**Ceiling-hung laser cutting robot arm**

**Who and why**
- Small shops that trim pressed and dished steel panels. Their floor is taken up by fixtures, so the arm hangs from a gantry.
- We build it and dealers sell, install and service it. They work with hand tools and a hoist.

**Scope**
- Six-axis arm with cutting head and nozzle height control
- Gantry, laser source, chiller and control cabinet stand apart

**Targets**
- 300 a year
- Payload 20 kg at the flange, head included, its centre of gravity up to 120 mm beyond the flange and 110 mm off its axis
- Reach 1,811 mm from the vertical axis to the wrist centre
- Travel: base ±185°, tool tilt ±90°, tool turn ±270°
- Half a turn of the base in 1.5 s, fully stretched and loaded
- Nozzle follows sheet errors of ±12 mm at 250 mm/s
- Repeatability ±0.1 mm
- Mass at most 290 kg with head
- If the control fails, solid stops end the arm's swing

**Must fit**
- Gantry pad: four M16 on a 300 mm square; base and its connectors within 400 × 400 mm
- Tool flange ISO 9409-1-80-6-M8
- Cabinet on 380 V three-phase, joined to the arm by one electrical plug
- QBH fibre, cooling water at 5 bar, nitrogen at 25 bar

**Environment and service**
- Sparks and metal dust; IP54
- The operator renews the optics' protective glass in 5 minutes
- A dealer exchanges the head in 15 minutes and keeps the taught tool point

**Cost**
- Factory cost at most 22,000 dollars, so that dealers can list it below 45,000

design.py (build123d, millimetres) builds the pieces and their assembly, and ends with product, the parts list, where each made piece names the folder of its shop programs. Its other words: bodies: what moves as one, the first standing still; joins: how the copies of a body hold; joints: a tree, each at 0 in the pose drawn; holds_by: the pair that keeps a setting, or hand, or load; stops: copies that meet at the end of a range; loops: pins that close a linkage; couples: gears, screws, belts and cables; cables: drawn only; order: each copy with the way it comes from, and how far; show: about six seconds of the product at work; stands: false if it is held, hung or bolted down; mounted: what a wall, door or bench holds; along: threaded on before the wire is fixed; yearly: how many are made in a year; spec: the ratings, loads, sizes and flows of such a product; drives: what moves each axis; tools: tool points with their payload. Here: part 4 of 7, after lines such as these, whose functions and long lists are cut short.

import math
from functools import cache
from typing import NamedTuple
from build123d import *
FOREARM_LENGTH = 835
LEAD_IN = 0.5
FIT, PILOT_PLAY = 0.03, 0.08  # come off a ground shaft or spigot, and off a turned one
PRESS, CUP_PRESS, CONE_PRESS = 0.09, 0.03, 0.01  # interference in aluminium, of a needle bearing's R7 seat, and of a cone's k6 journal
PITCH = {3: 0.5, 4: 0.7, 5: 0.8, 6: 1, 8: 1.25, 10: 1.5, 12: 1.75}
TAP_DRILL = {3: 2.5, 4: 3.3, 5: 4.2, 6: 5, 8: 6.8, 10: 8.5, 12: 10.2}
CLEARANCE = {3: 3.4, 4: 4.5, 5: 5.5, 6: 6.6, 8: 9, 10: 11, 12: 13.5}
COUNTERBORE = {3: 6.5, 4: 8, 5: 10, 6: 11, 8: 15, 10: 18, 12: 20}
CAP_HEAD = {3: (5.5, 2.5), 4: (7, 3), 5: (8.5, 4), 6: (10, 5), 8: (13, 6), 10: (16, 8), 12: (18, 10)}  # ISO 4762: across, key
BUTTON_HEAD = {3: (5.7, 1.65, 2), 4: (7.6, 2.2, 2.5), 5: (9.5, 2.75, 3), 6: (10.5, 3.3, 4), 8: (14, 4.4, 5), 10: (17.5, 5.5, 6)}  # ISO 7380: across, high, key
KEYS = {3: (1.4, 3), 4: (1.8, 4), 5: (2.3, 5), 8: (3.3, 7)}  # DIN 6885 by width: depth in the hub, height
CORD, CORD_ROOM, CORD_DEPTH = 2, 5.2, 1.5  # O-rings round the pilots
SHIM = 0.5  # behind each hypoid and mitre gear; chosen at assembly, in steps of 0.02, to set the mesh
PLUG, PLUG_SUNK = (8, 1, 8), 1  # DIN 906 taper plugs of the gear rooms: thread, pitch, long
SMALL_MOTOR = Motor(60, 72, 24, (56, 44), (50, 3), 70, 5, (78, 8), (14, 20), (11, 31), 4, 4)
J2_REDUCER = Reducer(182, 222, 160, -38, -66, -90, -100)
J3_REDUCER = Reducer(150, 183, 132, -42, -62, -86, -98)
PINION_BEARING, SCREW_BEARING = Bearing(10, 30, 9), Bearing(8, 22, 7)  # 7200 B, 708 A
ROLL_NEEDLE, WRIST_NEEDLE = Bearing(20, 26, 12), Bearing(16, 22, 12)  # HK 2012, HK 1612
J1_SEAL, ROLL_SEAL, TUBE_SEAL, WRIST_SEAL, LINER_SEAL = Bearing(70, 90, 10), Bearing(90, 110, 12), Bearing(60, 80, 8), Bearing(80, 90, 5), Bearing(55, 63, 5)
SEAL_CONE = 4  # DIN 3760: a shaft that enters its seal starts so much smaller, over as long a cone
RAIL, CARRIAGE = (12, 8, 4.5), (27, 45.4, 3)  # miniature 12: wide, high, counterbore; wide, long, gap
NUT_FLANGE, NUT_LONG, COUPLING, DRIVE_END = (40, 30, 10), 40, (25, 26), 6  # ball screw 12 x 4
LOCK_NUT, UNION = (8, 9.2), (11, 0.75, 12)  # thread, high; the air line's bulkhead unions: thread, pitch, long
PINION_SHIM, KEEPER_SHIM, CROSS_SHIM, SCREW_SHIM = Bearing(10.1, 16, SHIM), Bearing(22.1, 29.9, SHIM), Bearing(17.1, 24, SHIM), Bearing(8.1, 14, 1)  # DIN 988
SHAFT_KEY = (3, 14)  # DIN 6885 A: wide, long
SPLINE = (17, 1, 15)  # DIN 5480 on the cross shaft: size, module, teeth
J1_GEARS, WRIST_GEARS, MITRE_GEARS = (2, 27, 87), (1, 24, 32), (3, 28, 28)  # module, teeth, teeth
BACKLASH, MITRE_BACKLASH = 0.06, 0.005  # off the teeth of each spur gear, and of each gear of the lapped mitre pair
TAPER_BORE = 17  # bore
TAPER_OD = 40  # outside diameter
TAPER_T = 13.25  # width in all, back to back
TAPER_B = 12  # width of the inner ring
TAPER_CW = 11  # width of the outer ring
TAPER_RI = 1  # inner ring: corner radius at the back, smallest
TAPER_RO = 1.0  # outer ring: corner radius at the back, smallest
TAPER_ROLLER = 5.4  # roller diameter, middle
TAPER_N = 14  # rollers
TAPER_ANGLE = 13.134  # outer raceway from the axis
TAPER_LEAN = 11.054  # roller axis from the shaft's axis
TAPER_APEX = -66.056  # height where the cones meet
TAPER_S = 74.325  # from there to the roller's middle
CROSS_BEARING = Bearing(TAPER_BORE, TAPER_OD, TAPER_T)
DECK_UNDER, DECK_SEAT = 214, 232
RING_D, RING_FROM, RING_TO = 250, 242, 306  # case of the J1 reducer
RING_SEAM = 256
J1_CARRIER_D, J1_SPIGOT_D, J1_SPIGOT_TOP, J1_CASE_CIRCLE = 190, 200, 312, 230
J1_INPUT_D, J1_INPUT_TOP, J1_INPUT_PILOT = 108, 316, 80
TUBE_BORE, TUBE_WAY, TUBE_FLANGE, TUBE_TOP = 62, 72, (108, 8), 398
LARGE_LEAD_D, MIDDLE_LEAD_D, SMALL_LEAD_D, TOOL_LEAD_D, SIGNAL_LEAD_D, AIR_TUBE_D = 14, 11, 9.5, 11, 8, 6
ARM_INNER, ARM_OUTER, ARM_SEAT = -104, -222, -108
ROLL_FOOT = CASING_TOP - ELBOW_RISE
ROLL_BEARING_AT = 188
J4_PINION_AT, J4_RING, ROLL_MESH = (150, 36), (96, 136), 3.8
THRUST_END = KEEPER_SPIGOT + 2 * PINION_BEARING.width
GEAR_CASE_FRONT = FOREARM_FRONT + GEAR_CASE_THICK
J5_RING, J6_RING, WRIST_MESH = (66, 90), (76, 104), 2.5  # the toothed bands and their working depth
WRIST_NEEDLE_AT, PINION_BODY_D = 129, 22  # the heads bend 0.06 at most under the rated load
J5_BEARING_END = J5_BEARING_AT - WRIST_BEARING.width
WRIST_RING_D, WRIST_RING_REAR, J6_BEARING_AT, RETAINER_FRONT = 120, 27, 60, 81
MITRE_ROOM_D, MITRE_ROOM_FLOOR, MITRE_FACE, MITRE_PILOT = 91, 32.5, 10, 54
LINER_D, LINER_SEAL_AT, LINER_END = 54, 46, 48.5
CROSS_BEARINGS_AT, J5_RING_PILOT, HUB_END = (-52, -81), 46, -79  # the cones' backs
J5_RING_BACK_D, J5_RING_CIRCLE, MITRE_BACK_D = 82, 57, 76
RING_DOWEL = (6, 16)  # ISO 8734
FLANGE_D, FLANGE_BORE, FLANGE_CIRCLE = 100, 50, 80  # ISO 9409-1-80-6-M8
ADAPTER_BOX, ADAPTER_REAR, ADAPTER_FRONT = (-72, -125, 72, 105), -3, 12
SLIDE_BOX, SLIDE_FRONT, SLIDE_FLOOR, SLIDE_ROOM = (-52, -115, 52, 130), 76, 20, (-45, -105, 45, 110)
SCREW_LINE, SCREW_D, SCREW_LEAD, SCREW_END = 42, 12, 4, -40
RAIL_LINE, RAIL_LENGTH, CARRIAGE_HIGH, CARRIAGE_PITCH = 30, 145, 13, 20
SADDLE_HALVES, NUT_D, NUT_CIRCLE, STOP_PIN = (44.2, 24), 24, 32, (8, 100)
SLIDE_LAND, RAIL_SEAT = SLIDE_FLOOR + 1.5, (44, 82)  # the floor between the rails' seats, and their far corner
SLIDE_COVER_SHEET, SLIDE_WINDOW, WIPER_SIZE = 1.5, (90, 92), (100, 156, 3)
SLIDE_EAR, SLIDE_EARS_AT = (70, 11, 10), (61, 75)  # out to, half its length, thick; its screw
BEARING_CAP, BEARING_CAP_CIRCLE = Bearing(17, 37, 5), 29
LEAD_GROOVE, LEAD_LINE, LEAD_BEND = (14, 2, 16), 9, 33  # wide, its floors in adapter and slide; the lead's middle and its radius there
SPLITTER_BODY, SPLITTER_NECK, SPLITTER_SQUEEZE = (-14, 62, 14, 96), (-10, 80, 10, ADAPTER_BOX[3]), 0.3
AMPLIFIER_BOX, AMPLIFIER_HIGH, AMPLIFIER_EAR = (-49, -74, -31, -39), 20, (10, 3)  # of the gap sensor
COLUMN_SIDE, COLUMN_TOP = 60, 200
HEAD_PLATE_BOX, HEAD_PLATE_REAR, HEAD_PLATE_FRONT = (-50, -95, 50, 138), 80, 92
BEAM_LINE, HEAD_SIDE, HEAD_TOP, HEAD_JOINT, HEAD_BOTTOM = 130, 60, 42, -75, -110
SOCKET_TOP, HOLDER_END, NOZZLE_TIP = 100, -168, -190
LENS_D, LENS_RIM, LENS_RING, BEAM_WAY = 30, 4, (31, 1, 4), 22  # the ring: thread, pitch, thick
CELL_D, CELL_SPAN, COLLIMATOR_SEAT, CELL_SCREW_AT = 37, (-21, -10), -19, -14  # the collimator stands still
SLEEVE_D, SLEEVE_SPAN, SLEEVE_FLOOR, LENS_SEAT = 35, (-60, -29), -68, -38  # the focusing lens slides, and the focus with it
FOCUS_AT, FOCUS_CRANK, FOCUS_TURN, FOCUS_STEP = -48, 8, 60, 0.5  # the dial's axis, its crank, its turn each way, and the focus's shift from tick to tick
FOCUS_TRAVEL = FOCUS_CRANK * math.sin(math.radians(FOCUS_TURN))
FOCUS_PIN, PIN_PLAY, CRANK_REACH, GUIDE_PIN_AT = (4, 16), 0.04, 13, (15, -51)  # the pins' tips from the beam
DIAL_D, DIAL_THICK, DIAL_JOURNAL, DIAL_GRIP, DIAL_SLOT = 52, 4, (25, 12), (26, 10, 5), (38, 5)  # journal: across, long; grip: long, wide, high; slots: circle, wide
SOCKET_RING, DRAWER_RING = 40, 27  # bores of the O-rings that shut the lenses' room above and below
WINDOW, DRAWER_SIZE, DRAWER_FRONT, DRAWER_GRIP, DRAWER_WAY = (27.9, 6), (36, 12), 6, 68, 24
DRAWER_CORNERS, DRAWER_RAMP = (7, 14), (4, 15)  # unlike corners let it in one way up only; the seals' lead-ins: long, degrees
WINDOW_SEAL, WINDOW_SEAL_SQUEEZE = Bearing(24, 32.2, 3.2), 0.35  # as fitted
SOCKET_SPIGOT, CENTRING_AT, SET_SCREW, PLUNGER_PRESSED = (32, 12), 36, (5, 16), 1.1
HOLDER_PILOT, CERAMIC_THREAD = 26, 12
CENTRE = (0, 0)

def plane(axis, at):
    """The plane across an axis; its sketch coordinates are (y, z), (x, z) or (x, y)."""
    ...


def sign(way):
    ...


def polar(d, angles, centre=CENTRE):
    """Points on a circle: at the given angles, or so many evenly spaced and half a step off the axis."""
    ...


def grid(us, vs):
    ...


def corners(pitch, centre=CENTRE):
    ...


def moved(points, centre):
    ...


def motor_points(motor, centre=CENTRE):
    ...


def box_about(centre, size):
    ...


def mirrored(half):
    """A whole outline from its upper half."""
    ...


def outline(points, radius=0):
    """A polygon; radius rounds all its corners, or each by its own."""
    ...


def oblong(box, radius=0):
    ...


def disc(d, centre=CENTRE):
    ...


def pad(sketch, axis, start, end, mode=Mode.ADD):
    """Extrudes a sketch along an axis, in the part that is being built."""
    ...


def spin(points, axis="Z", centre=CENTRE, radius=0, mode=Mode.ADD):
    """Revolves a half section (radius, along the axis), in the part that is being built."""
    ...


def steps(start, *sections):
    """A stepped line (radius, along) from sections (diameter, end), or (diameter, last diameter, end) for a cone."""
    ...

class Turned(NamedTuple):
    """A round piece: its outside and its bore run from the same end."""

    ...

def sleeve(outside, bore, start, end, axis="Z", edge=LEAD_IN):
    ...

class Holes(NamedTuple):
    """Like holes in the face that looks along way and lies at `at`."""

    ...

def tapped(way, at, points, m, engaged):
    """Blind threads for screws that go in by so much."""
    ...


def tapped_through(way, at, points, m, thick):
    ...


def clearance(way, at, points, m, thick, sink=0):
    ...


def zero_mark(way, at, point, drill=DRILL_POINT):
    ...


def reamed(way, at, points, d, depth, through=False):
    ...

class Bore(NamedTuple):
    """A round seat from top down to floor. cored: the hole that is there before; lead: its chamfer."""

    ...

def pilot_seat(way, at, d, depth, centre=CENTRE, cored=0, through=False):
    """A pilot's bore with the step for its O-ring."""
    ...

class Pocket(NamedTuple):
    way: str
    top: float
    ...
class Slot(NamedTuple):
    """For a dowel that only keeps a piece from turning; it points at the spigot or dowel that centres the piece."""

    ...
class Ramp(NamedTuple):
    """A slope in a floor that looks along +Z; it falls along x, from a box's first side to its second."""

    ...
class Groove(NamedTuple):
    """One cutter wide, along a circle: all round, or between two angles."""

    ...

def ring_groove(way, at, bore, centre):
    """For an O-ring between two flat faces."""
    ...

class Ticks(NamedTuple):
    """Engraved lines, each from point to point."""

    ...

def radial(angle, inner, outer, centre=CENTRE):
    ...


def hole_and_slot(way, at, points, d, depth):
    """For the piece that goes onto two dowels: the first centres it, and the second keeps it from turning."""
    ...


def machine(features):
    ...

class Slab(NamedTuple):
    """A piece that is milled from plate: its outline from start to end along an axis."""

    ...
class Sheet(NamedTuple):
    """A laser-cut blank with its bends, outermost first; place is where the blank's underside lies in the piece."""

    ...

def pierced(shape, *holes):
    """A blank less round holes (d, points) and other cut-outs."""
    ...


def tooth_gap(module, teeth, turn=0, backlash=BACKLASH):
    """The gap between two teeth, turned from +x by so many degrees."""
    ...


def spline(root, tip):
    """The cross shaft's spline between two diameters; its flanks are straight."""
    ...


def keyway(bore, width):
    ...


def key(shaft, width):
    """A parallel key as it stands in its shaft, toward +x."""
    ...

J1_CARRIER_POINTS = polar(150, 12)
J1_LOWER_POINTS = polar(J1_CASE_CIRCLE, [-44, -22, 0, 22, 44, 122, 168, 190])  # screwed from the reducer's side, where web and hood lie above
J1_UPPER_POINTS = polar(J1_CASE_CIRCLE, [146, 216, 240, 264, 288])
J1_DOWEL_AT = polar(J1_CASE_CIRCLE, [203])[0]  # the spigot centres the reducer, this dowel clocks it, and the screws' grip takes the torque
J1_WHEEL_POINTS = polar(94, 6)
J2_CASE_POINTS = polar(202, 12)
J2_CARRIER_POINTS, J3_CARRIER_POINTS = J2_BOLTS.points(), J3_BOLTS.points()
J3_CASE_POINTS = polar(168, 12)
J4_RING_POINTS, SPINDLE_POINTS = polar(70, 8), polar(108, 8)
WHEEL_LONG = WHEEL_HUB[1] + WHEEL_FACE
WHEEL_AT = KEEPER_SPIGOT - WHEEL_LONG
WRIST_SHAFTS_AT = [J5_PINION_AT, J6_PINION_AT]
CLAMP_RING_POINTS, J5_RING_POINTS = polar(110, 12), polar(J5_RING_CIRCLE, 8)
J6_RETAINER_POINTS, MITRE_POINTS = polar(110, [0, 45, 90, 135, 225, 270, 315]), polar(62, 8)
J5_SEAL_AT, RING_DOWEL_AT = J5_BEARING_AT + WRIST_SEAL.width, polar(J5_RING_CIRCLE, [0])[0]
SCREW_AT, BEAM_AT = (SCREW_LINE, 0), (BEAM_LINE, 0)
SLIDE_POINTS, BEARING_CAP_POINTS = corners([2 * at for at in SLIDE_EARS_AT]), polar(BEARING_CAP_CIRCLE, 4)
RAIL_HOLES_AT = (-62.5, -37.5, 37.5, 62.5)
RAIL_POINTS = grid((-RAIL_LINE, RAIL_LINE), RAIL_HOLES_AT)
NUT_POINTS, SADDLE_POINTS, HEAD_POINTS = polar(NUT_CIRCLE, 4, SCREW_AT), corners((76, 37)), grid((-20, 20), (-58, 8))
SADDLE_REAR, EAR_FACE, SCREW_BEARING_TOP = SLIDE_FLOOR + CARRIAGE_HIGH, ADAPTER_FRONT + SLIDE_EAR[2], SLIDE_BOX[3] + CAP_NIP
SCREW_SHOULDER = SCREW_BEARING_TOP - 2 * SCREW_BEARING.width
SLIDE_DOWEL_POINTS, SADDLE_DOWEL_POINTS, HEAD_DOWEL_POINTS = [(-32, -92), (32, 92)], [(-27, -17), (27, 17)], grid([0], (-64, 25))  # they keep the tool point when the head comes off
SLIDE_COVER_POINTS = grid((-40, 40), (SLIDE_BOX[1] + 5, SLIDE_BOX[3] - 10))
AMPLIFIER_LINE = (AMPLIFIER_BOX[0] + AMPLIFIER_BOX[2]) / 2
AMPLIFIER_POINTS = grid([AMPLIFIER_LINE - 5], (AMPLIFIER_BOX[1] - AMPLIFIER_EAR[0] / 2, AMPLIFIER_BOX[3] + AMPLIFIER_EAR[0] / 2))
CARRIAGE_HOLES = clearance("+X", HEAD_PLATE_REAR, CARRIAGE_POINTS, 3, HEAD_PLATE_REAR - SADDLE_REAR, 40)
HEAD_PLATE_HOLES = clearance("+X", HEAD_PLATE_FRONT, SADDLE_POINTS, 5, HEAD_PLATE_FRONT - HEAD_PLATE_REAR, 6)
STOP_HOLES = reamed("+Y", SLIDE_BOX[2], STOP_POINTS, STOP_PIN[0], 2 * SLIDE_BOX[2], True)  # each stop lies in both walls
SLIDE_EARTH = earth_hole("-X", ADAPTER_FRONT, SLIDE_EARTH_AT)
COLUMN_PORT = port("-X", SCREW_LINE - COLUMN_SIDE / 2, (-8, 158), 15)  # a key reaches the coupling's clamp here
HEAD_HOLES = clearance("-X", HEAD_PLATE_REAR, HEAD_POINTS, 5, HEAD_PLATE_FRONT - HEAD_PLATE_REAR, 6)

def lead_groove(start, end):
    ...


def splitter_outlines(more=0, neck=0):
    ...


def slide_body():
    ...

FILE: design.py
def slide_body_cuts():
    (_, _, half, top), edge = SLIDE_BOX, RAIL_LINE - RAIL[0] / 2
    grooves = [oblong((x - 3.5, SLIDE_BOX[1] - 8, x + 3.5, top + 8), 3.4) for x in (32, 56)]
    return [
        Pocket("+X", SLIDE_FRONT, SLIDE_LAND, oblong(SLIDE_ROOM, 10)),
        # one rail is pushed against its seat's edge, and the saddle lines up the other
        *[Pocket("+X", SLIDE_LAND, SLIDE_FLOOR, oblong((s * inner, -RAIL_SEAT[1], s * RAIL_SEAT[0], RAIL_SEAT[1]), 8.5)) for s, inner in ((1, edge), (-1, edge - 0.5))],
        tapped("+X", SLIDE_FRONT, SLIDE_COVER_POINTS, 3, 4.5),
        *[Pocket("+X", SLIDE_FRONT, EAR_FACE, oblong((math.copysign(half, y), z - 30, math.copysign(half + 28, y), z + 30), 8.5)) for y, z in SLIDE_POINTS],  # over the ears
        clearance("-X", ADAPTER_FRONT, SLIDE_POINTS, 6, SLIDE_EAR[2]),
        *[Pocket("-X", ADAPTER_FRONT, LEAD_GROOVE[2], shape) for shape in (lead_groove(8, SPLITTER_BODY[1] + 10), splitter_outlines()[0])],
        tapped_through("-X", ADAPTER_FRONT, RAIL_POINTS, 3, SLIDE_FLOOR - ADAPTER_FRONT),
        *hole_and_slot("-X", ADAPTER_FRONT, SLIDE_DOWEL_POINTS, 6, 7),
        SLIDE_EARTH,
        Bore("+Z", top, SCREW_SHOULDER, SCREW_BEARING.outside, SCREW_AT, lead=LEAD_IN),
        Holes("+Z", SCREW_SHOULDER, [SCREW_AT], 16, SCREW_SHOULDER - SLIDE_ROOM[3]),
        tapped("+Z", top, motor_points(SMALL_MOTOR, SCREW_AT), 5, 12),
        tapped("+Z", top, moved(BEARING_CAP_POINTS, SCREW_AT), 3, 6.5),
        *[Pocket(way, sign(way) * SLIDE_BOX[2], sign(way) * (SLIDE_BOX[2] - 3), groove) for way in ("+Y", "-Y") for groove in grooves],
    ]


def make_slide_body():
    with BuildPart() as body:
        slide_body().pad()
        machine([*slide_body_cuts(), STOP_HOLES])
    return body.part


# It clamps the outer rings of the screw's bearings onto their shoulder
BEARING_CAP_RING = sleeve(BEARING_CAP.outside, BEARING_CAP.bore, 0, BEARING_CAP.width, edge=0.3)
BEARING_CAP_HOLES = clearance("+Z", BEARING_CAP.width, BEARING_CAP_POINTS, 3, BEARING_CAP.width)


def make_bearing_cap():
    with BuildPart() as cap:
        BEARING_CAP_RING.turn()
        machine([BEARING_CAP_HOLES])
    return cap.part


def slide_cover():
    """Closes the slide's room but for the window that the saddle moves in."""
    return Sheet(pierced(oblong(SLIDE_BOX, 3), oblong(box_about(CENTRE, SLIDE_WINDOW), 1), (CLEARANCE[3], SLIDE_COVER_POINTS)), SLIDE_COVER_SHEET, plane("X", SLIDE_FRONT))


def make_slide_cover():
    with BuildPart() as cover:
        slide_cover().fold()
    return cover.part


def slide_wiper():
    """Felt on the head plate's back; squeezed 0.5, it rubs on the cover all round the window over the whole stroke."""
    round_saddle = oblong(box_about(CENTRE, [2 * half + 0.4 for half in SADDLE_HALVES]), 1)
    over_screws = [(y, z) for y, z in HEAD_POINTS if abs(z) > SADDLE_HALVES[1]]
    return Sheet(pierced(oblong(box_about(CENTRE, WIPER_SIZE[:2]), 3), round_saddle, (COUNTERBORE[5], over_screws)), WIPER_SIZE[2], plane("X", HEAD_PLATE_REAR - WIPER_SIZE[2]))


def make_slide_wiper():
    with BuildPart() as wiper:
        slide_wiper().fold()
    return wiper.part


def saddle():
    return Slab(oblong(box_about(CENTRE, [2 * half for half in SADDLE_HALVES]), 1), "X", SCREW_LINE - 16, HEAD_PLATE_REAR)


def saddle_cuts():
    (half, top), keel = SADDLE_HALVES, 15.5
    return [
        *[Pocket("-X", SCREW_LINE - 16, SADDLE_REAR, oblong((s * keel, -top - 12, s * (half + 12), top + 12))) for s in (-1, 1)],  # seats of the carriages
        Bore("+Z", top, -top, NUT_D, SCREW_AT, lead=LEAD_IN, through=True),
        tapped("+Z", top, NUT_POINTS, 4, 10),
        CARRIAGE_HOLES,
        tapped("+X", HEAD_PLATE_REAR, SADDLE_POINTS, 5, 10),
        reamed("+X", HEAD_PLATE_REAR, SADDLE_DOWEL_POINTS, 5, 10),
    ]


def make_saddle():
    with BuildPart() as part:
        saddle().pad()
        machine(saddle_cuts())
    return part.part


def motor_column():
    return Slab(oblong(box_about(SCREW_AT, (COLUMN_SIDE, COLUMN_SIDE)), 4), "Z", SLIDE_BOX[3], COLUMN_TOP)


def motor_column_cuts():
    foot, bolts = SLIDE_BOX[3], motor_points(SMALL_MOTOR, SCREW_AT)
    return [
        Bore("+Z", COLUMN_TOP, COLUMN_TOP - 4, SMALL_MOTOR.pilot[0], SCREW_AT, lead=LEAD_IN),
        *[Bore(way, top, foot + 10, BEARING_CAP.outside + 1, SCREW_AT, through=True) for way, top in (("+Z", COLUMN_TOP - 4), ("-Z", foot))],
        clearance("+Z", COLUMN_TOP, bolts, 5, (COLUMN_TOP - foot) / 2),
        Holes("-Z", foot, bolts, CLEARANCE[6], (COLUMN_TOP - foot) / 2, False),
        COLUMN_PORT,
    ]


def make_motor_column():
    with BuildPart() as column:
        motor_column().pad()
        machine(motor_column_cuts())
    return column.part


def head_plate():
    return Slab(oblong(HEAD_PLATE_BOX, 3), "X", HEAD_PLATE_REAR, HEAD_PLATE_FRONT)


def head_plate_cuts():
    return [
        HEAD_PLATE_HOLES,
        HEAD_HOLES,
        *hole_and_slot("-X", HEAD_PLATE_REAR, SADDLE_DOWEL_POINTS, 5, 9),
        *hole_and_slot("+X", HEAD_PLATE_FRONT, HEAD_DOWEL_POINTS, 5, 9),
        tapped("+X", HEAD_PLATE_FRONT, AMPLIFIER_POINTS, 3, 5),
    ]


def make_head_plate():
    with BuildPart() as plate:
        head_plate().pad()
        machine(head_plate_cuts())
    return plate.part


# ================================================================ cutting head
HEAD_FRONT, DRAWER_FLOOR = BEAM_LINE + HEAD_SIDE / 2, HEAD_JOINT - DRAWER_SIZE[1]
SOCKET_POINTS, BLOCK_POINTS, HOLDER_POINTS = corners((42, 42), BEAM_AT), corners((34, 48), BEAM_AT), polar(43, [0, 90, 180, 270])
DRAWER_POINTS = grid((-24, 24), [HEAD_JOINT - DRAWER_SIZE[1] / 2])
WATER_AT, GAS_AT = (BEAM_LINE + 23, 14), (BEAM_LINE, -95)
BLOCK_HOLES, BLOCK_DOWEL_POINTS = clearance("-Z", HEAD_BOTTOM, BLOCK_POINTS, 4, HEAD_JOINT - HEAD_BOTTOM, 5), grid([BEAM_LINE - 24], (-12, 12))
# Two set screws push the fibre socket against two spring plungers. They centre the beam in the nozzle by 1.1 each way; the socket's screws then lock it. Their threads are wrapped in PTFE tape
CENTRING_SIDES = (("+X", HEAD_FRONT, 0), ("+Y", HEAD_SIDE / 2, BEAM_LINE), ("-X", HEAD_PLATE_FRONT, 0), ("-Y", -HEAD_SIDE / 2, BEAM_LINE))
CENTRING_TAPS = [tapped_through(way, face, [(u, CENTRING_AT)], 5, abs(face - (BEAM_LINE if u == 0 else 0)) - CELL_D / 2 + 0.5) for way, face, u in CENTRING_SIDES]
WINDOW_AT, DIAL_AT = DRAWER_FLOOR + WINDOW_SEAL.width, (0, FOCUS_AT)
DIAL_POINTS = polar(DIAL_SLOT[0], [0, 180])


def focus_scale():
    """A tick for each step of the focus, and a long one for each millimetre."""
    count, r = int(FOCUS_TRAVEL / FOCUS_STEP), DIAL_D / 2 + 1
    return Ticks("+X", HEAD_FRONT, [radial(90 + math.degrees(math.asin(k * FOCUS_STEP / FOCUS_CRANK)), r, r + (6 if k == 0 else 2 if k % 2 else 4), DIAL_AT) for k in range(-count, count + 1)])


def head_outline(rear):
    half = HEAD_SIDE / 2
    return outline(mirrored([(rear, half), (HEAD_FRONT - 2, half), (HEAD_FRONT, half - 2)]))


def head_body():
    return Slab(head_outline(HEAD_PLATE_FRONT), "Z", HEAD_JOINT, HEAD_TOP)


def head_body_cuts():
    return [
        Bore("+Z", HEAD_TOP, CELL_SPAN[0], CELL_D, BEAM_AT, lead=LEAD_IN),
        Bore("+Z", CELL_SPAN[0], SLEEVE_FLOOR, SLEEVE_D, BEAM_AT, lead=0.2),
        ring_groove("+Z", HEAD_TOP, SOCKET_RING, BEAM_AT),
        ring_groove("-Z", HEAD_JOINT, DRAWER_RING, BEAM_AT),
        *pilot_seat("+X", HEAD_FRONT, DIAL_JOURNAL[0], HEAD_SIDE / 2 - CRANK_REACH + 1, DIAL_AT),
        tapped("+X", HEAD_FRONT, moved(DIAL_POINTS, DIAL_AT), 4, 7.5),
        focus_scale(),
        tapped_through("-X", HEAD_PLATE_FRONT, [(0, CELL_SCREW_AT)], SET_SCREW[0], BEAM_LINE - HEAD_PLATE_FRONT - CELL_D / 2 + 0.5),
        reamed("-X", HEAD_PLATE_FRONT, [(0, GUIDE_PIN_AT[1])], FOCUS_PIN[0], BEAM_LINE - HEAD_PLATE_FRONT - SLEEVE_D / 2 + 0.5, True),
        tapped("+Z", HEAD_TOP, SOCKET_POINTS, 4, 8),
        Holes("-Z", HEAD_JOINT, [BEAM_AT], BEAM_WAY, SLEEVE_FLOOR - HEAD_JOINT),
        tapped("-Z", HEAD_JOINT, BLOCK_POINTS, 4, 10),
        reamed("-Z", HEAD_JOINT, BLOCK_DOWEL_POINTS, 5, 9),
        tapped("-X", HEAD_PLATE_FRONT, HEAD_POINTS, 5, 10),
        reamed("-X", HEAD_PLATE_FRONT, HEAD_DOWEL_POINTS, 5, 10),
        *CENTRING_TAPS,
        Holes("+Y", HEAD_SIDE / 2, [WATER_AT], TAP_DRILL[6], HEAD_SIDE, True, 6, 9),  # cooling water
        Holes("-Y", -HEAD_SIDE / 2, [WATER_AT], TAP_DRILL[6], 12, True, 6, 9),
    ]


def make_head_body():
    with BuildPart() as body:
        head_body().pad()
        machine(head_body_cuts())
    return body.part


def window_block():
    return Slab(head_outline(BEAM_LINE - HEAD_SIDE / 2), "Z", HEAD_BOTTOM, HEAD_JOINT)


def window_block_cuts():
    half, (small, large) = DRAWER_SIZE[0] / 2, DRAWER_CORNERS
    rear, front = BEAM_LINE - half, HEAD_FRONT + 12
    return [
        Pocket("+Z", HEAD_JOINT, DRAWER_FLOOR, outline([(rear, -half), (front, -half), (front, half), (rear, half)], [large, small, small, small])),
        Ramp(DRAWER_FLOOR, (HEAD_FRONT - DRAWER_RAMP[0], -half, HEAD_FRONT, half), DRAWER_RAMP[1]),
        Bore("+Z", DRAWER_FLOOR, HEAD_BOTTOM + 4, 20, BEAM_AT, lead=LEAD_IN, through=True),
        *hole_and_slot("+Z", HEAD_JOINT, BLOCK_DOWEL_POINTS, 5, 10),
        BLOCK_HOLES,
        *pilot_seat("-Z", HEAD_BOTTOM, HOLDER_PILOT, 4.5, BEAM_AT),
        tapped("-Z", HEAD_BOTTOM, moved(HOLDER_POINTS, BEAM_AT), 3, 5),
        Holes("-Y", -HEAD_SIDE / 2, [GAS_AT], TAP_DRILL[10], HEAD_SIDE / 2 - 6, True, 10, 9),  # cutting gas
        tapped("+X", HEAD_FRONT, DRAWER_POINTS, 3, 6),
    ]


def make_window_block():
    with BuildPart() as block:
        window_block().pad()
        machine(window_block_cuts())
    return block.part


DRAWER_HOLES = clearance("+X", HEAD_FRONT + DRAWER_FRONT, DRAWER_POINTS, 3, DRAWER_FRONT)


def window_drawer():
    """Its front stands out past the block on both sides, for the fingers."""
    half, rear = DRAWER_SIZE[0] / 2 - 0.1, BEAM_LINE - DRAWER_SIZE[0] / 2 + 0.2
    side, radii = [(rear, half), (HEAD_FRONT - 8, half), (HEAD_FRONT - 8, half - 3), (HEAD_FRONT, half - 3), (HEAD_FRONT, DRAWER_GRIP / 2), (HEAD_FRONT + DRAWER_FRONT, DRAWER_GRIP / 2)], [0, 2.6, 2.6, 1, 2]
    return Slab(outline(mirrored(side), [DRAWER_CORNERS[0] + 0.5, *radii, *radii[::-1], DRAWER_CORNERS[1] + 0.5]), "Z", DRAWER_FLOOR + 0.05, HEAD_JOINT - 0.05)

def window_drawer_cuts():
    """The seal is pressed into the drawer under the window, and keeps it in; its lower lip seals on the block's floor. The top slides under the body's O-ring."""
    drawer, shoulder, half = window_drawer(), WINDOW_AT + WINDOW[1], DRAWER_SIZE[0] / 2
    return [
        Ramp(drawer.end, (BEAM_LINE - half + DRAWER_RAMP[0], -half, BEAM_LINE - half, half), DRAWER_RAMP[1]),
        Bore("-Z", drawer.start, WINDOW_AT, WINDOW_SEAL.outside - 0.05, BEAM_AT, lead=0.3),
        Bore("-Z", WINDOW_AT, shoulder, WINDOW[0] + 0.1, BEAM_AT),
        Holes("-Z", shoulder, [BEAM_AT], DRAWER_WAY, drawer.end - shoulder),
        DRAWER_HOLES,
    ]


def make_window_drawer():
    with BuildPart() as drawer:
        window_drawer().pad()
        machine(window_drawer_cuts())
    return drawer.part


def lens_mount(d, span, seat_at, way):
    return Turned("Z", steps(span[0], (d - PILOT_PLAY, span[1])), steps(span[0], (way, seat_at), (LENS_D, span[1])), 0.3)


def lens_thread(top):
    return Holes("+Z", top, [CENTRE], LENS_D, 7, True, LENS_RING[0], 7, fine=LENS_RING[1])


LENS_CELL, LENS_SLEEVE = lens_mount(CELL_D, CELL_SPAN, COLLIMATOR_SEAT, LENS_D - 4), lens_mount(SLEEVE_D, SLEEVE_SPAN, LENS_SEAT, BEAM_WAY)


def make_lens_cell():
    with BuildPart() as cell:
        LENS_CELL.turn()
        machine([lens_thread(CELL_SPAN[1])])
    return cell.part


def sleeve_slots():
    """The crank pin runs in the one across the front, and the guide pin in the one along the back."""
    r, wide, (reach, at) = SLEEVE_D / 2, FOCUS_PIN[0] + PIN_PLAY, GUIDE_PIN_AT
    return [
        Pocket("+X", r, CRANK_REACH - 0.3, oblong(box_about(DIAL_AT, (SLEEVE_D, wide)), 1.6)),
        Pocket("-X", -r, 0.5 - reach, oblong((-wide / 2, SLEEVE_SPAN[0] - 4, wide / 2, at + math.ceil(FOCUS_TRAVEL) + FOCUS_PIN[0] - 1), 1.6)),
    ]


def make_lens_sleeve():
    with BuildPart() as part:
        LENS_SLEEVE.turn()
        machine([lens_thread(SLEEVE_SPAN[1]), *sleeve_slots()])
    return part.part


# It shuts the lenses' room with an O-ring, which also holds it while its two screws are eased; the slots' ends stop it
FOCUS_DIAL = Turned("Z", steps(-DIAL_JOURNAL[1], (DIAL_JOURNAL[0] - FIT, 0), (DIAL_D, DIAL_THICK), (DIAL_GRIP[0], DIAL_THICK + DIAL_GRIP[2])), edge=0.3)
CRANK_PIN_AT = CRANK_REACH - HEAD_SIDE / 2
CRANK_HOLE = reamed("-Z", -DIAL_JOURNAL[1], [(FOCUS_CRANK, 0)], FOCUS_PIN[0], DIAL_JOURNAL[1] + CRANK_PIN_AT + FOCUS_PIN[1] + 1)


def focus_dial_cuts():
    (circle, wide), (long, grip, high) = DIAL_SLOT, DIAL_GRIP
    half = FOCUS_TURN - math.degrees((wide - 4) / circle)
    return [
        *[Pocket("+Z", DIAL_THICK + high, DIAL_THICK, oblong((s * grip / 2, -long, s * long, long), 8.5)) for s in (-1, 1)],
        *[Groove("+Z", DIAL_THICK, 0, wide, circle, span=(middle - half, middle + half), through=True) for middle in (0, 180)],
        Ticks("+Z", DIAL_THICK, [radial(90, DIAL_D / 2 - 7, DIAL_D / 2 - 1)]),
    ]


def make_focus_dial():
    with BuildPart() as dial:
        FOCUS_DIAL.turn()
        machine([*focus_dial_cuts(), CRANK_HOLE])
    return dial.part


HOLDER_BORE = steps(HOLDER_END, (CERAMIC_THREAD + CORD_ROOM, HOLDER_END + CORD_DEPTH), (TAP_DRILL[CERAMIC_THREAD], HOLDER_END + 24), (TAP_DRILL[CERAMIC_THREAD], 20, HOLDER_END + 25.8), (20, HEAD_BOTTOM + 4))
NOZZLE_HOLDER = Turned("Z", steps(HOLDER_END, (24, HOLDER_END + 10), (24, 36, HEAD_BOTTOM - 5), (52, HEAD_BOTTOM), (HOLDER_PILOT - PILOT_PLAY, HEAD_BOTTOM + 4)), HOLDER_BORE)
NOZZLE_HOLDER_HOLES = [clearance("-Z", HEAD_BOTTOM - 5, HOLDER_POINTS, 3, 5), Holes("-Z", HOLDER_END, [CENTRE], TAP_DRILL[CERAMIC_THREAD], 24, True, CERAMIC_THREAD, 13)]


def make_nozzle_holder():
    with BuildPart() as holder:
        NOZZLE_HOLDER.turn()
        machine(NOZZLE_HOLDER_HOLES)
    return holder.part


# ================================================================ bought: fasteners, bearings and seals
@cache
def make_screw(m, length, button=False):
    """ISO 4762 or ISO 7380."""
    across, high, key_size = BUTTON_HEAD[m] if button else (CAP_HEAD[m][0], m, CAP_HEAD[m][1])
    tip = 0.6 * PITCH[m]
    head = [(across / 2, 0.15 * high), (0.45 * across, 0.4 * high), (0.62 * key_size, high)] if button else [(across / 2, 0.9 * high), (across / 2 - 0.1 * high, high)]
    with BuildPart() as screw:
        spin([(0, -length), (m / 2 - tip, -length), (m / 2, tip - length), (m / 2, 0), (across / 2, 0), *head, (0, high)])
        with BuildSketch(Plane.XY.offset(high)):
            RegularPolygon(key_size / 2, 6, major_radius=False)
        extrude(amount=-0.55 * high, mode=Mode.SUBTRACT)
    return screw.part


@cache
def make_ring(outside, bore, high, edge=0):
    """A washer, a standoff or a bearing's ring, standing on z = 0."""
    with BuildPart() as ring:
        sleeve(outside, bore, 0, high, edge=edge).turn()
    return ring.part


def make_washer(size):
    return make_ring(size.outside, size.bore, size.width)


@cache
def make_roller_ring(size, inner):
    """A ring of a crossed roller or angular contact bearing; the rolling bodies are one ridge on the inner ring."""
    pitch, middle, roller = (size.bore + size.outside) / 4 - 0.45, size.width / 2, 0.27 * size.width
    wall, face = (size.bore / 2, pitch - 0.25) if inner else (size.outside / 2, pitch + 0.25)
    edge, ridge = wall + (0.6 if inner else -0.6), max(pitch, face) + roller
    track = [(face, middle - roller), (ridge - roller, middle - roller), (ridge, middle), (ridge - roller, middle + roller), (face, middle + roller)]
    with BuildPart() as ring:
        spin([(wall, 0.6), (edge, 0), (face, 0), *dict.fromkeys(track), (face, size.width), (edge, size.width), (wall, size.width - 0.6)])
    return ring.part


def make_taper_outer_ring():
    slope = math.tan(math.radians(TAPER_ANGLE))
    with BuildPart() as ring:
        Cylinder(TAPER_OD / 2, TAPER_CW, align=(Align.CENTER, Align.CENTER, Align.MIN))
        fillet(ring.edges().filter_by(GeomType.CIRCLE).sort_by(Axis.Z)[0], TAPER_RO)
        Cone(0.04 - TAPER_APEX * slope, 0.04 + (TAPER_CW - TAPER_APEX) * slope, TAPER_CW, align=(Align.CENTER, Align.CENTER, Align.MIN), mode=Mode.SUBTRACT)
    return ring.part


def make_taper_inner_ring():
    half = math.radians(TAPER_ANGLE - TAPER_LEAN)  # the roller's own taper
    slope = math.tan(math.radians(TAPER_LEAN) - half)
    long = 0.68 * TAPER_B
    low, high = TAPER_T - 0.87 * TAPER_B, TAPER_T - 0.19 * TAPER_B  # the raceway lies between two ribs
    r_low, r_high = (low - TAPER_APEX) * slope + 0.05, (high - TAPER_APEX) * slope + 0.05
    cage = (TAPER_BORE + TAPER_OD) / 4 + 0.2 * TAPER_ROLLER
    flare = 0.41 * TAPER_B * math.tan(math.radians(TAPER_LEAN))
    with BuildPart() as ring:
        with Locations((0, 0, (low + high) / 2)):
            Cone(cage - flare, cage + flare, 0.82 * TAPER_B)
            Cone(cage - flare - 0.12 * TAPER_ROLLER, cage + flare - 0.12 * TAPER_ROLLER, 0.82 * TAPER_B, mode=Mode.SUBTRACT)
        with Locations(*[Rot(0, 0, 360 * k / TAPER_N) * Pos(0, 0, TAPER_APEX) * Rot(0, TAPER_LEAN, 0) * Pos(0, 0, TAPER_S) for k in range(TAPER_N)]):
            Cone((TAPER_S - long / 2) * math.tan(half), (TAPER_S + long / 2) * math.tan(half), long)
        with BuildSketch(Plane.XZ):
            Polygon((TAPER_BORE / 2, TAPER_T - TAPER_B), (r_low + 0.12 * TAPER_ROLLER, TAPER_T - TAPER_B), (r_low + 0.12 * TAPER_ROLLER, low), (r_low, low), (r_high, high),
                    (r_high + 0.35 * TAPER_ROLLER, high), (r_high + 0.35 * TAPER_ROLLER, TAPER_T), (TAPER_BORE / 2, TAPER_T), align=None)
        revolve(axis=Axis.Z)
        fillet(ring.edges().filter_by(GeomType.CIRCLE).group_by(Axis.Z)[-1].sort_by(SortBy.RADIUS)[0], TAPER_RI)
    return ring.part


def make_needle_bearing(size):
    """Cup and needles as one ring."""
    return make_ring(size.outside, size.bore + 0.04, size.width, 0.5)


@cache
def make_seal(size):
    """A rotary shaft seal; its air side lies on z = 0."""
    r, high = size.bore / 2, (size.outside - size.bore) / 2
    section = [(0.93, 0), (1, 0.1), (1, 0.9), (0.93, 1), (0.72, 1), (0.72, 0.28), (0.36, 0.28), (0.42, 0.66), (0.3, 0.95), (0.23, 0.95), (0, 0.72), (0.2, 0.28), (0.22, 0)]
    with BuildPart() as seal:
        spin([(r + u * high, v * size.width) for u, v in section])
    return seal.part


@cache
def make_o_ring(bore):
    with BuildPart() as ring:
        Torus((bore + CORD) / 2, CORD / 2)
    return ring.part


@cache
def make_dowel(d, length):
    with BuildPart() as pin:
        Turned("Z", steps(0, (d, length)), edge=0.1 * d).turn()
    return pin.part


@cache
def make_key(width, length):
    """It lies along z and rises along x."""
    with BuildPart() as part:
        with BuildSketch(Plane.YZ):
            SlotOverall(length, width, rotation=90)
        extrude(amount=width)
    return part.part


def key_seat(shaft, size, at):
    return Pos(shaft / 2 + KEYS[size[0]][0] - 0.2 - size[0], 0, at)


def hexagon(flats, start, end):
    with BuildSketch(mode=Mode.PRIVATE) as sketch:
        RegularPolygon(flats / 2, 6, major_radius=False)
    pad(sketch.sketch, "Z", start, end)


@cache
def make_nut(m, flats, high):
    with BuildPart() as nut:
        hexagon(flats, 0, high)
        Hole(m / 2, 2 * high)
    return nut.part


@cache
def make_lock_nut():
    m, high = LOCK_NUT
    with BuildPart() as nut:
        hexagon(13, 0, 6.8)
        spin([(0, 6.8), (6.1, 6.8), (5.2, high), (0, high)])
        Hole(m / 2, 2 * high)
    return nut.part


@cache
def make_plug():
    """Its outer end lies on z = 0."""
    d, _, long = PLUG
    with BuildPart() as plug:
        Turned("Z", steps(-long, (d, 0))).turn()
        with BuildSketch():
            RegularPolygon(d / 4, 6, major_radius=False)
        extrude(amount=-long / 2, mode=Mode.SUBTRACT)
    return plug.part


@cache
def make_union():
    """A bulkhead union that takes a 6 mm tube at each end."""
    d, _, long = UNION
    with BuildPart() as union:
        hexagon(14, 0, 6)
        Turned("Z", steps(-long, (d, 0), (d + 0.5, 18), (8, 19), (d, 21)), edge=0.3).turn()
        spin([(0, -long), *steps(-long, (6, 0), (4, 8), (6, 21)), (0, 21)], mode=Mode.SUBTRACT)
    return union.part


@cache
def make_grease_nipple():
    """Cone head, M6."""
    with BuildPart() as nipple:
        hexagon(7, 0, 3)
        spin([(1.2, -5.5), (2.4, -5.5), (3, -4.9), (3, 3), (2.45, 4.4), (2.45, 5.8), (3.25, 6.8), (3.25, 7.9), (1.6, 10.5), (0, 10.5), (0, 3), (1.2, 3)])
    return nipple.part


@cache
def make_fitting(m):
    """A straight push-in fitting for a tube as wide as its thread."""
    with BuildPart() as fitting:
        hexagon(m + 6, 0, 6)
        Turned("Z", steps(-0.8 * m, (m, 0), (m + 5.5, m + 12), (m + 2, m + 13), (m + 5, m + 15)), edge=0.3).turn()
        spin([(0, -m), *steps(-m, (0.6 * m, 5), (m, m + 15)), (0, m + 15)], mode=Mode.SUBTRACT)
    return fitting.part


# ================================================================ bought: servo motors
def motor_body(motor):
    """The frame, with its corners cut away for the screws."""
    half = motor.frame / 2
    flat = (motor.circle / 2 - CAP_HEAD[motor.screw][0] / 2 - 0.3) * math.sqrt(2) - half
    return outline(mirrored([(half, flat), (flat, half), (-flat, half), (-half, flat)]), 2)


def rotor_steps(motor, play=0):
    """Magnet core, brake disc and code disc on their shaft; with play, the room that they turn in."""
    brake = motor.brake / 2 - motor.length
    discs = [(0.55 * motor.frame, -motor.flange[1] - 4, motor.brake - motor.length + 4), (0.7 * motor.frame, brake + 2, brake - 2), (0.7 * motor.cap[0], -motor.length - 10, -motor.length - 12)]
    return [step for d, front, rear in discs for step in ((motor.collar[0] + play, front + play), (d + 10 * play, rear - play))]


def rotor_room(motor):
    line = steps(motor.collar[1], *rotor_steps(motor, 0.1))
    spin([(0, line[0][1]), *line, (0, line[-1][1])], mode=Mode.SUBTRACT)


def motor_holes(motor):
    return clearance("-Z", -motor.flange[1], motor_points(motor), motor.screw, motor.flange[1])


def end_hole(motor):
    return tapped("+Z", motor.shaft[1], [CENTRE], motor.end_screw, 2 * motor.end_screw)


@cache
def make_stator(motor):
    with BuildPart() as stator:
        pad(oblong(box_about(CENTRE, (motor.frame, motor.frame))), "Z", -motor.flange[1], 0)
        pad(disc(motor.flange[0]), "Z", -motor.flange[1], 0, Mode.INTERSECT)
        pad(motor_body(motor), "Z", motor.brake - motor.length, -motor.flange[1])
        Turned("Z", steps(-LEAD_IN, (motor.pilot[0] - FIT, motor.pilot[1]))).turn()
        rotor_room(motor)
        machine([motor_holes(motor)])
    return stator.part


@cache
def make_rotor(motor):
    with BuildPart() as rotor:
        Turned("Z", steps(motor.shaft[1], (motor.shaft[0], motor.collar[1]), *rotor_steps(motor)), edge=0.3).turn()
        pad(key(motor.shaft[0], motor.key), "Z", motor.collar[1] + 1, motor.shaft[1] - 1)
        machine([end_hole(motor)])
    return rotor.part


@cache
def make_brake(motor):
    with BuildPart() as brake:
        pad(motor_body(motor), "Z", -motor.length, motor.brake - motor.length)
        rotor_room(motor)
    return brake.part


@cache
def make_encoder(motor):
    with BuildPart() as cap:
        rear = -motor.length - motor.cap[1]
        spin([(0, -motor.length), *steps(-motor.length, (motor.cap[0], rear)), (0, rear)], radius=[0, 0, 2, 0])
        rotor_room(motor)
    return cap.part


def plug_mouth(motor):
    """Where the lead leaves the plug, toward the flange."""
    return (motor.frame / 2 + (TOOL_LEAD_D / 2 if motor is SMALL_MOTOR else 0.28 * motor.frame), 0, 0.55 * motor.frame - motor.length - (10 if motor is SMALL_MOTOR else 0))


@cache
def make_motor_plug(motor):
    """A keyed angle plug on the brake's side; the small motors have a low one."""
    side, (out, _, mouth), d = motor.frame / 2, plug_mouth(motor), 0.27 * motor.frame
    foot = motor.brake / 2 - motor.length + 2
    with BuildPart() as plug:
        if motor is SMALL_MOTOR:
            pad(oblong((-8, 3 - motor.length, 8, mouth), 2), "X", side, side + 3)
            pad(disc(2 * (out - side) - 0.2, (out, 0)), "Z", 3 - motor.length, mouth)
        else:
            pad(oblong(box_about((0, foot), (d + 4, d + 4)), 3), "X", side, side + 4)
            spin([(0, side), *steps(side, (d - 6, side + 8), (d, side + 16), (d - 6, out)), (0, out)], "X", (0, foot))
            spin([(0, foot - d / 2), *steps(foot - d / 2, (d, mouth - 16), (d + 3, mouth - 6), (d - 8, mouth)), (0, mouth)], "Z", (out, 0), [0, d / 3, 0, 0, 0, 0, 0, 0])
    return plug.part


# ================================================================ bought: reducers
J1_WAIST, J1_CARRIER_TOP, J1_SLEEVE_FOOT = (RING_FROM + 12, RING_TO - 16), RING_TO - 2, RING_TO - 20
J1_CASE_HOLES = [clearance("-Z", RING_FROM, J1_LOWER_POINTS, 8, RING_TO - RING_FROM, 9), tapped("+Z", RING_TO, J1_UPPER_POINTS, 8, 15), reamed("+Z", RING_TO, [J1_DOWEL_AT], 8, 12)]
J1_CARRIER_TAPS = tapped("-Z", DECK_SEAT, J1_CARRIER_POINTS, 10, 17)
J1_INPUT_TAPS = tapped("+Z", J1_INPUT_TOP, J1_WHEEL_POINTS, 6, 11)


def make_j1_case():
    bore = J1_CARRIER_D + 0.06
    with BuildPart() as case:
        inside = steps(RING_FROM, (bore, J1_WAIST[0] + 0.05), (bore - 16, J1_WAIST[1] - 0.05), (bore, J1_SPIGOT_TOP))
        Turned("Z", steps(RING_FROM, (RING_D, RING_SEAM), (RING_D - 1, RING_SEAM + 1), (RING_D, RING_TO), (J1_SPIGOT_D - FIT, J1_SPIGOT_TOP)), inside).turn()
        machine([*J1_CASE_HOLES, zero_mark("-Y", -RING_D / 2, (0, RING_FROM + 4))])
    return case.part


def make_j1_carrier():
    d = J1_CARRIER_D - FIT
    with BuildPart() as carrier:
        inside = steps(DECK_SEAT, (TUBE_WAY, J1_SLEEVE_FOOT - 0.05), (J1_INPUT_D + 10.1, J1_SLEEVE_FOOT + 6.05), (J1_INPUT_D + 0.1, J1_CARRIER_TOP))
        Turned("Z", steps(DECK_SEAT, (d, J1_WAIST[0]), (d - 16, J1_WAIST[1]), (d, J1_CARRIER_TOP)), inside).turn()
        machine([J1_CARRIER_TAPS])
    return carrier.part


def make_j1_input():
    top = J1_INPUT_TOP + 6
    with BuildPart() as part:
        Turned("Z", steps(J1_SLEEVE_FOOT, (J1_INPUT_D + 10, J1_SLEEVE_FOOT + 6), (J1_INPUT_D, J1_INPUT_TOP), (J1_INPUT_PILOT - FIT, top)), steps(J1_SLEEVE_FOOT, (TUBE_WAY + 2, top))).turn()
        machine([J1_INPUT_TAPS])
    return part.part


J2_CASE_HOLES = clearance("-Y", J2_REDUCER.head_face, J2_CASE_POINTS, 10, J2_REDUCER.seat - J2_REDUCER.head_face)
J3_CASE_HOLES = clearance("-Y", J3_REDUCER.head_face, J3_CASE_POINTS, 8, J3_REDUCER.seat - J3_REDUCER.head_face)
J2_CARRIER_TAPS = tapped("-Y", ARM_SEAT, J2_CARRIER_POINTS, 12, 21)
J3_CARRIER_TAPS = tapped("-Y", ARM_SEAT, J3_CARRIER_POINTS, 10, 18)


def make_reducer_case(size, holes):
    bore = size.carrier + 0.06
    with BuildPart() as case:
        inside = steps(size.nose, (bore, size.head_face + 0.05), (bore - 10, size.rear - 14.05), (bore, size.rear))
        Turned("Y", steps(size.nose, (size.spigot, size.head_face), (size.flange, size.seat), (size.spigot - FIT, size.rear)), inside).turn()
        machine([holes, zero_mark("+X", size.flange / 2, (size.head_face + 4, 0))])
    return case.part


def make_reducer_carrier(size, motor, taps):
    d, bore = size.carrier - FIT, motor.shaft[0] + 14.1
    with BuildPart() as carrier:
        Turned("Y", steps(ARM_SEAT, (d, size.head_face), (d - 10, size.rear - 14), (d, size.rear - 2))).turn()
        spin([(0, size.head_face + 1.95), *steps(size.head_face + 1.95, (bore + 8, size.head_face + 14.05), (bore, size.rear)), (0, size.rear)], "Y", mode=Mode.SUBTRACT)
        machine([taps])
    return carrier.part


def make_reducer_input(size, motor, motor_seat):
    """The input gear, with a keyed bore for the motor's shaft."""
    shoulder, floor = motor_seat - motor.collar[1], motor_seat - motor.shaft[1] - 2
    with BuildPart() as gear:
        Turned("Y", steps(size.head_face + 2, (motor.shaft[0] + 22, size.head_face + 14), (motor.shaft[0] + 14, shoulder))).turn()
        Bore("+Y", shoulder, floor, motor.shaft[0], lead=LEAD_IN).cut()
        pad(keyway(motor.shaft[0], motor.key), "Y", floor, shoulder, Mode.SUBTRACT)
    return gear.part


# ================================================================ bought: hypoid sets and mitre pair
# The sets' teeth are not drawn: each ring is drawn to its teeth's tips and each pinion's head to its teeth's roots
TIP_GAP = 0.3
J4_RING_FACE, J4_RING_WEB, J4_RING_BACK = J4_PINION_AT[0] + ROLL_NEEDLE.bore / 2 - ROLL_MESH, ROLL_BEARING_AT - 20, ROLL_BEARING_AT - SHIM
J5_RING_FACE, J6_RING_FACE = (y + s * (WRIST_NEEDLE.bore / 2 - WRIST_MESH) for (y, _), s in zip(WRIST_SHAFTS_AT, (1, -1)))
J5_RING_WEB, J5_RING_BACK = J5_RING_FACE + 3, J5_BEARING_END - SHIM
J4_RING_HOLES = clearance("-X", J4_RING_WEB, J4_RING_POINTS, 5, J4_RING_BACK - J4_RING_WEB)
J5_RING_HOLES = clearance("-Y", J5_RING_WEB, J5_RING_POINTS, 4, J5_RING_BACK - J5_RING_WEB, 4)
J5_RING_SLOT = Slot("+Y", J5_RING_BACK, RING_DOWEL_AT, CENTRE, RING_DOWEL[0], 5.5)  # blind, so that it shuts the dowel in; the set's maker cuts the web's holes and slot to order
J6_RING_SEAT, MITRE_BACK = J6_RING_FACE - 2.5, J6_BEARING_AT - SHIM
SHAFT_THREAD, SHAFT_KEY_AT = (WHEEL_AT + 1, WHEEL_AT - LOCK_NUT[1] - 1), WHEEL_AT + WHEEL_LONG / 2
CROSS_END_HOLE = tapped("+Z", -J6_RING_SEAT - 1, [CENTRE], 6, 10)
MITRE_TAPS = tapped("+Z", MITRE_BACK, MITRE_POINTS, 4, 8)


def make_j4_ring():
    rim = J4_RING_WEB + 2
    with BuildPart() as ring:
        inside = steps(J4_RING_FACE, (J4_RING[0], J4_RING_FACE + ROLL_MESH), (J4_RING[0], 84, J4_RING_WEB), (TUBE_SEAL.bore + FIT, J4_RING_BACK))
        Turned("X", steps(J4_RING_FACE, (J4_RING[1], rim), (J4_RING[0] + 4, rim + 4), (J4_RING[0], J4_RING_BACK)), inside).turn()
        machine([J4_RING_HOLES])
    return ring.part


def make_j5_ring():
    with BuildPart() as ring:
        Turned("Y", steps(J5_RING_FACE, (J5_RING[1], J5_RING_BACK - 1), (J5_RING_BACK_D, J5_RING_BACK)), steps(J5_RING_FACE, (J5_RING[0], J5_RING_WEB), (J5_RING_PILOT, J5_RING_BACK)), 0.3).turn()
        machine([J5_RING_HOLES, J5_RING_SLOT])
    return ring.part


def make_j6_ring():
    """Along z, as it sits on the cross shaft; its splined hub bears 60 MPa at the peak torque."""
    hub, face, (size, module, _) = SHIM - CROSS_BEARINGS_AT[1], -J6_RING_FACE, SPLINE
    web, back = face + 3, face + 9
    with BuildPart() as ring:
        outside = [*steps(hub, (CROSS_SHIM.outside + 1, hub + 2), (36, web)), (J6_RING[0] / 2, web), (J6_RING[0] / 2, face), *steps(face, (J6_RING[1], back))]
        Turned("Z", outside, steps(hub, (size - 2 * module, -J6_RING_SEAT), (26, back)), 0.3).turn()
        pad(spline(size - 2 * module, size), "Z", hub, -J6_RING_SEAT, Mode.SUBTRACT)
    return ring.part


def make_hypoid_pinion(to_ring, offset, ring, mesh, neck, *body):
    """Along z from the housing's face: thread, keyed journal, collar, body, a hardened neck for the needles, and the head, which is as wide as the neck over its teeth."""
    r = neck / 2
    nearest = abs(offset) - math.sqrt(r**2 - (r - mesh) ** 2)
    start, end = to_ring - math.sqrt((ring[1] / 2 + TIP_GAP) ** 2 - nearest**2), to_ring - math.sqrt((ring[0] / 2) ** 2 - offset**2)
    shaft = [(LOCK_NUT[0], SHAFT_THREAD[0]), (PINION_BEARING.bore, THRUST_END + SHIM), (PINION_SHIM.outside, THRUST_END + 2), *body]
    with BuildPart() as pinion:
        Turned("Z", steps(SHAFT_THREAD[1], *shaft, (neck, start), (neck - 2 * (mesh + TIP_GAP), end)), edge=0.3).turn()
        add(key_seat(PINION_BEARING.bore, SHAFT_KEY, SHAFT_KEY_AT) * make_key(*SHAFT_KEY), mode=Mode.SUBTRACT)
    return pinion.part


def make_j4_pinion():
    return make_hypoid_pinion(-ROLL_FOOT, J4_PINION_AT[1], J4_RING, ROLL_MESH, ROLL_NEEDLE.bore)


def make_wrist_hypoid_pinion(at, ring):
    return make_hypoid_pinion(FOREARM_LENGTH - GEAR_CASE_FRONT, at[1], ring, WRIST_MESH, WRIST_NEEDLE.bore, (PINION_BODY_D, WRIST_NEEDLE_AT - 3))


def mitre_teeth(back):
    """Straight bevel teeth about z, with the cones' apex at the origin; back closes the blank's section behind them."""
    module, teeth, _ = MITRE_GEARS
    r, lean = module * teeth / 2, math.sqrt(0.5)
    toe = 1 - MITRE_FACE * lean / r
    tip, root = (r + module * lean, r - module * lean), (r - 1.6 * module * lean, r + 1.6 * module * lean)
    spin([(back[-1][0], toe * root[1]), (toe * root[0], toe * root[1]), (toe * tip[0], toe * tip[1]), tip, root, *back])
    gap = Plane((0, 0, 2 * r), x_dir=(1, 0, -1), z_dir=(1, 0, 1)) * tooth_gap(module, teeth / lean, backlash=MITRE_BACKLASH)
    with BuildPart(mode=Mode.PRIVATE) as cutter:
        loft([gap.face().transform_geometry(Matrix([[f, 0, 0, 0], [0, f, 0, 0], [0, 0, f, 0]])) for f in (toe - 0.03, 1.03)], ruled=True)
    with PolarLocations(0, teeth, 180 / teeth):
        add(cutter.part, mode=Mode.SUBTRACT)


def make_cross_shaft():
    end, shoulder, journal, (size, module, _) = -J6_RING_SEAT - 1, -CROSS_BEARINGS_AT[0] - SHIM, SHIM - 0.2 - CROSS_BEARINGS_AT[1], SPLINE
    with BuildPart() as shaft:
        mitre_teeth([*steps(shoulder - 4.5, (74, CROSS_SHIM.outside, shoulder - 3.5), (CROSS_SHIM.outside, shoulder), (CROSS_BEARING.bore + CONE_PRESS, journal)), (0, journal)])
        pad(spline(size - 2.2 * module, size - 0.2 * module), "Z", journal, end)
        machine([CROSS_END_HOLE])
    return shaft.part


def make_mitre_gear():
    end = J6_BEARING_AT + 2.5
    with BuildPart() as gear:
        mitre_teeth([*steps(47, (MITRE_BACK_D, MITRE_BACK), (MITRE_PILOT - PILOT_PLAY, end)), *steps(end, (FLANGE_BORE, LINER_END + 0.6), (LINER_SEAL.bore - SEAL_CONE + 1, LINER_SEAL.bore + 1, LINER_SEAL_AT), (LINER_SEAL.outside, LINER_SEAL_AT - 2))])
        machine([MITRE_TAPS])
    return gear.part

# ================================================================ bought: slide, optics and fittings
RAIL_HOLES = Holes("+X", SLIDE_FLOOR + RAIL[1], grid([0], RAIL_HOLES_AT), 3.5, RAIL[1], sink=(6, RAIL[2]))
CARRIAGE_TAPS = Holes("+X", SADDLE_REAR, corners((CARRIAGE_PITCH, CARRIAGE_PITCH)), TAP_DRILL[3], 4.2, True, 3, 4)
NUT_HOLES = clearance("+Z", SADDLE_HALVES[1] + NUT_FLANGE[2], polar(NUT_CIRCLE, 4), 4, NUT_FLANGE[2])
SCREW_THREAD_END = SLIDE_BOX[3] + 12
SCREW_TOP = COLUMN_TOP - SMALL_MOTOR.shaft[1] - 3
COUPLING_TOP = COLUMN_TOP - SMALL_MOTOR.collar[1] - 1
SOCKET_HOLES = Holes("+Z", HEAD_TOP + 8, moved(SOCKET_POINTS, (-BEAM_LINE, 0)), CLEARANCE[5], 8)
AMPLIFIER_HOLES = clearance("+X", HEAD_PLATE_FRONT + AMPLIFIER_EAR[1], AMPLIFIER_POINTS, 3, AMPLIFIER_EAR[1])
AMPLIFIER_JACKS = (HEAD_PLATE_FRONT + AMPLIFIER_HIGH - 7, AMPLIFIER_LINE + 4), (AMPLIFIER_BOX[1] - 14, AMPLIFIER_BOX[3] + 14)
CERAMIC_END = HOLDER_END - 10
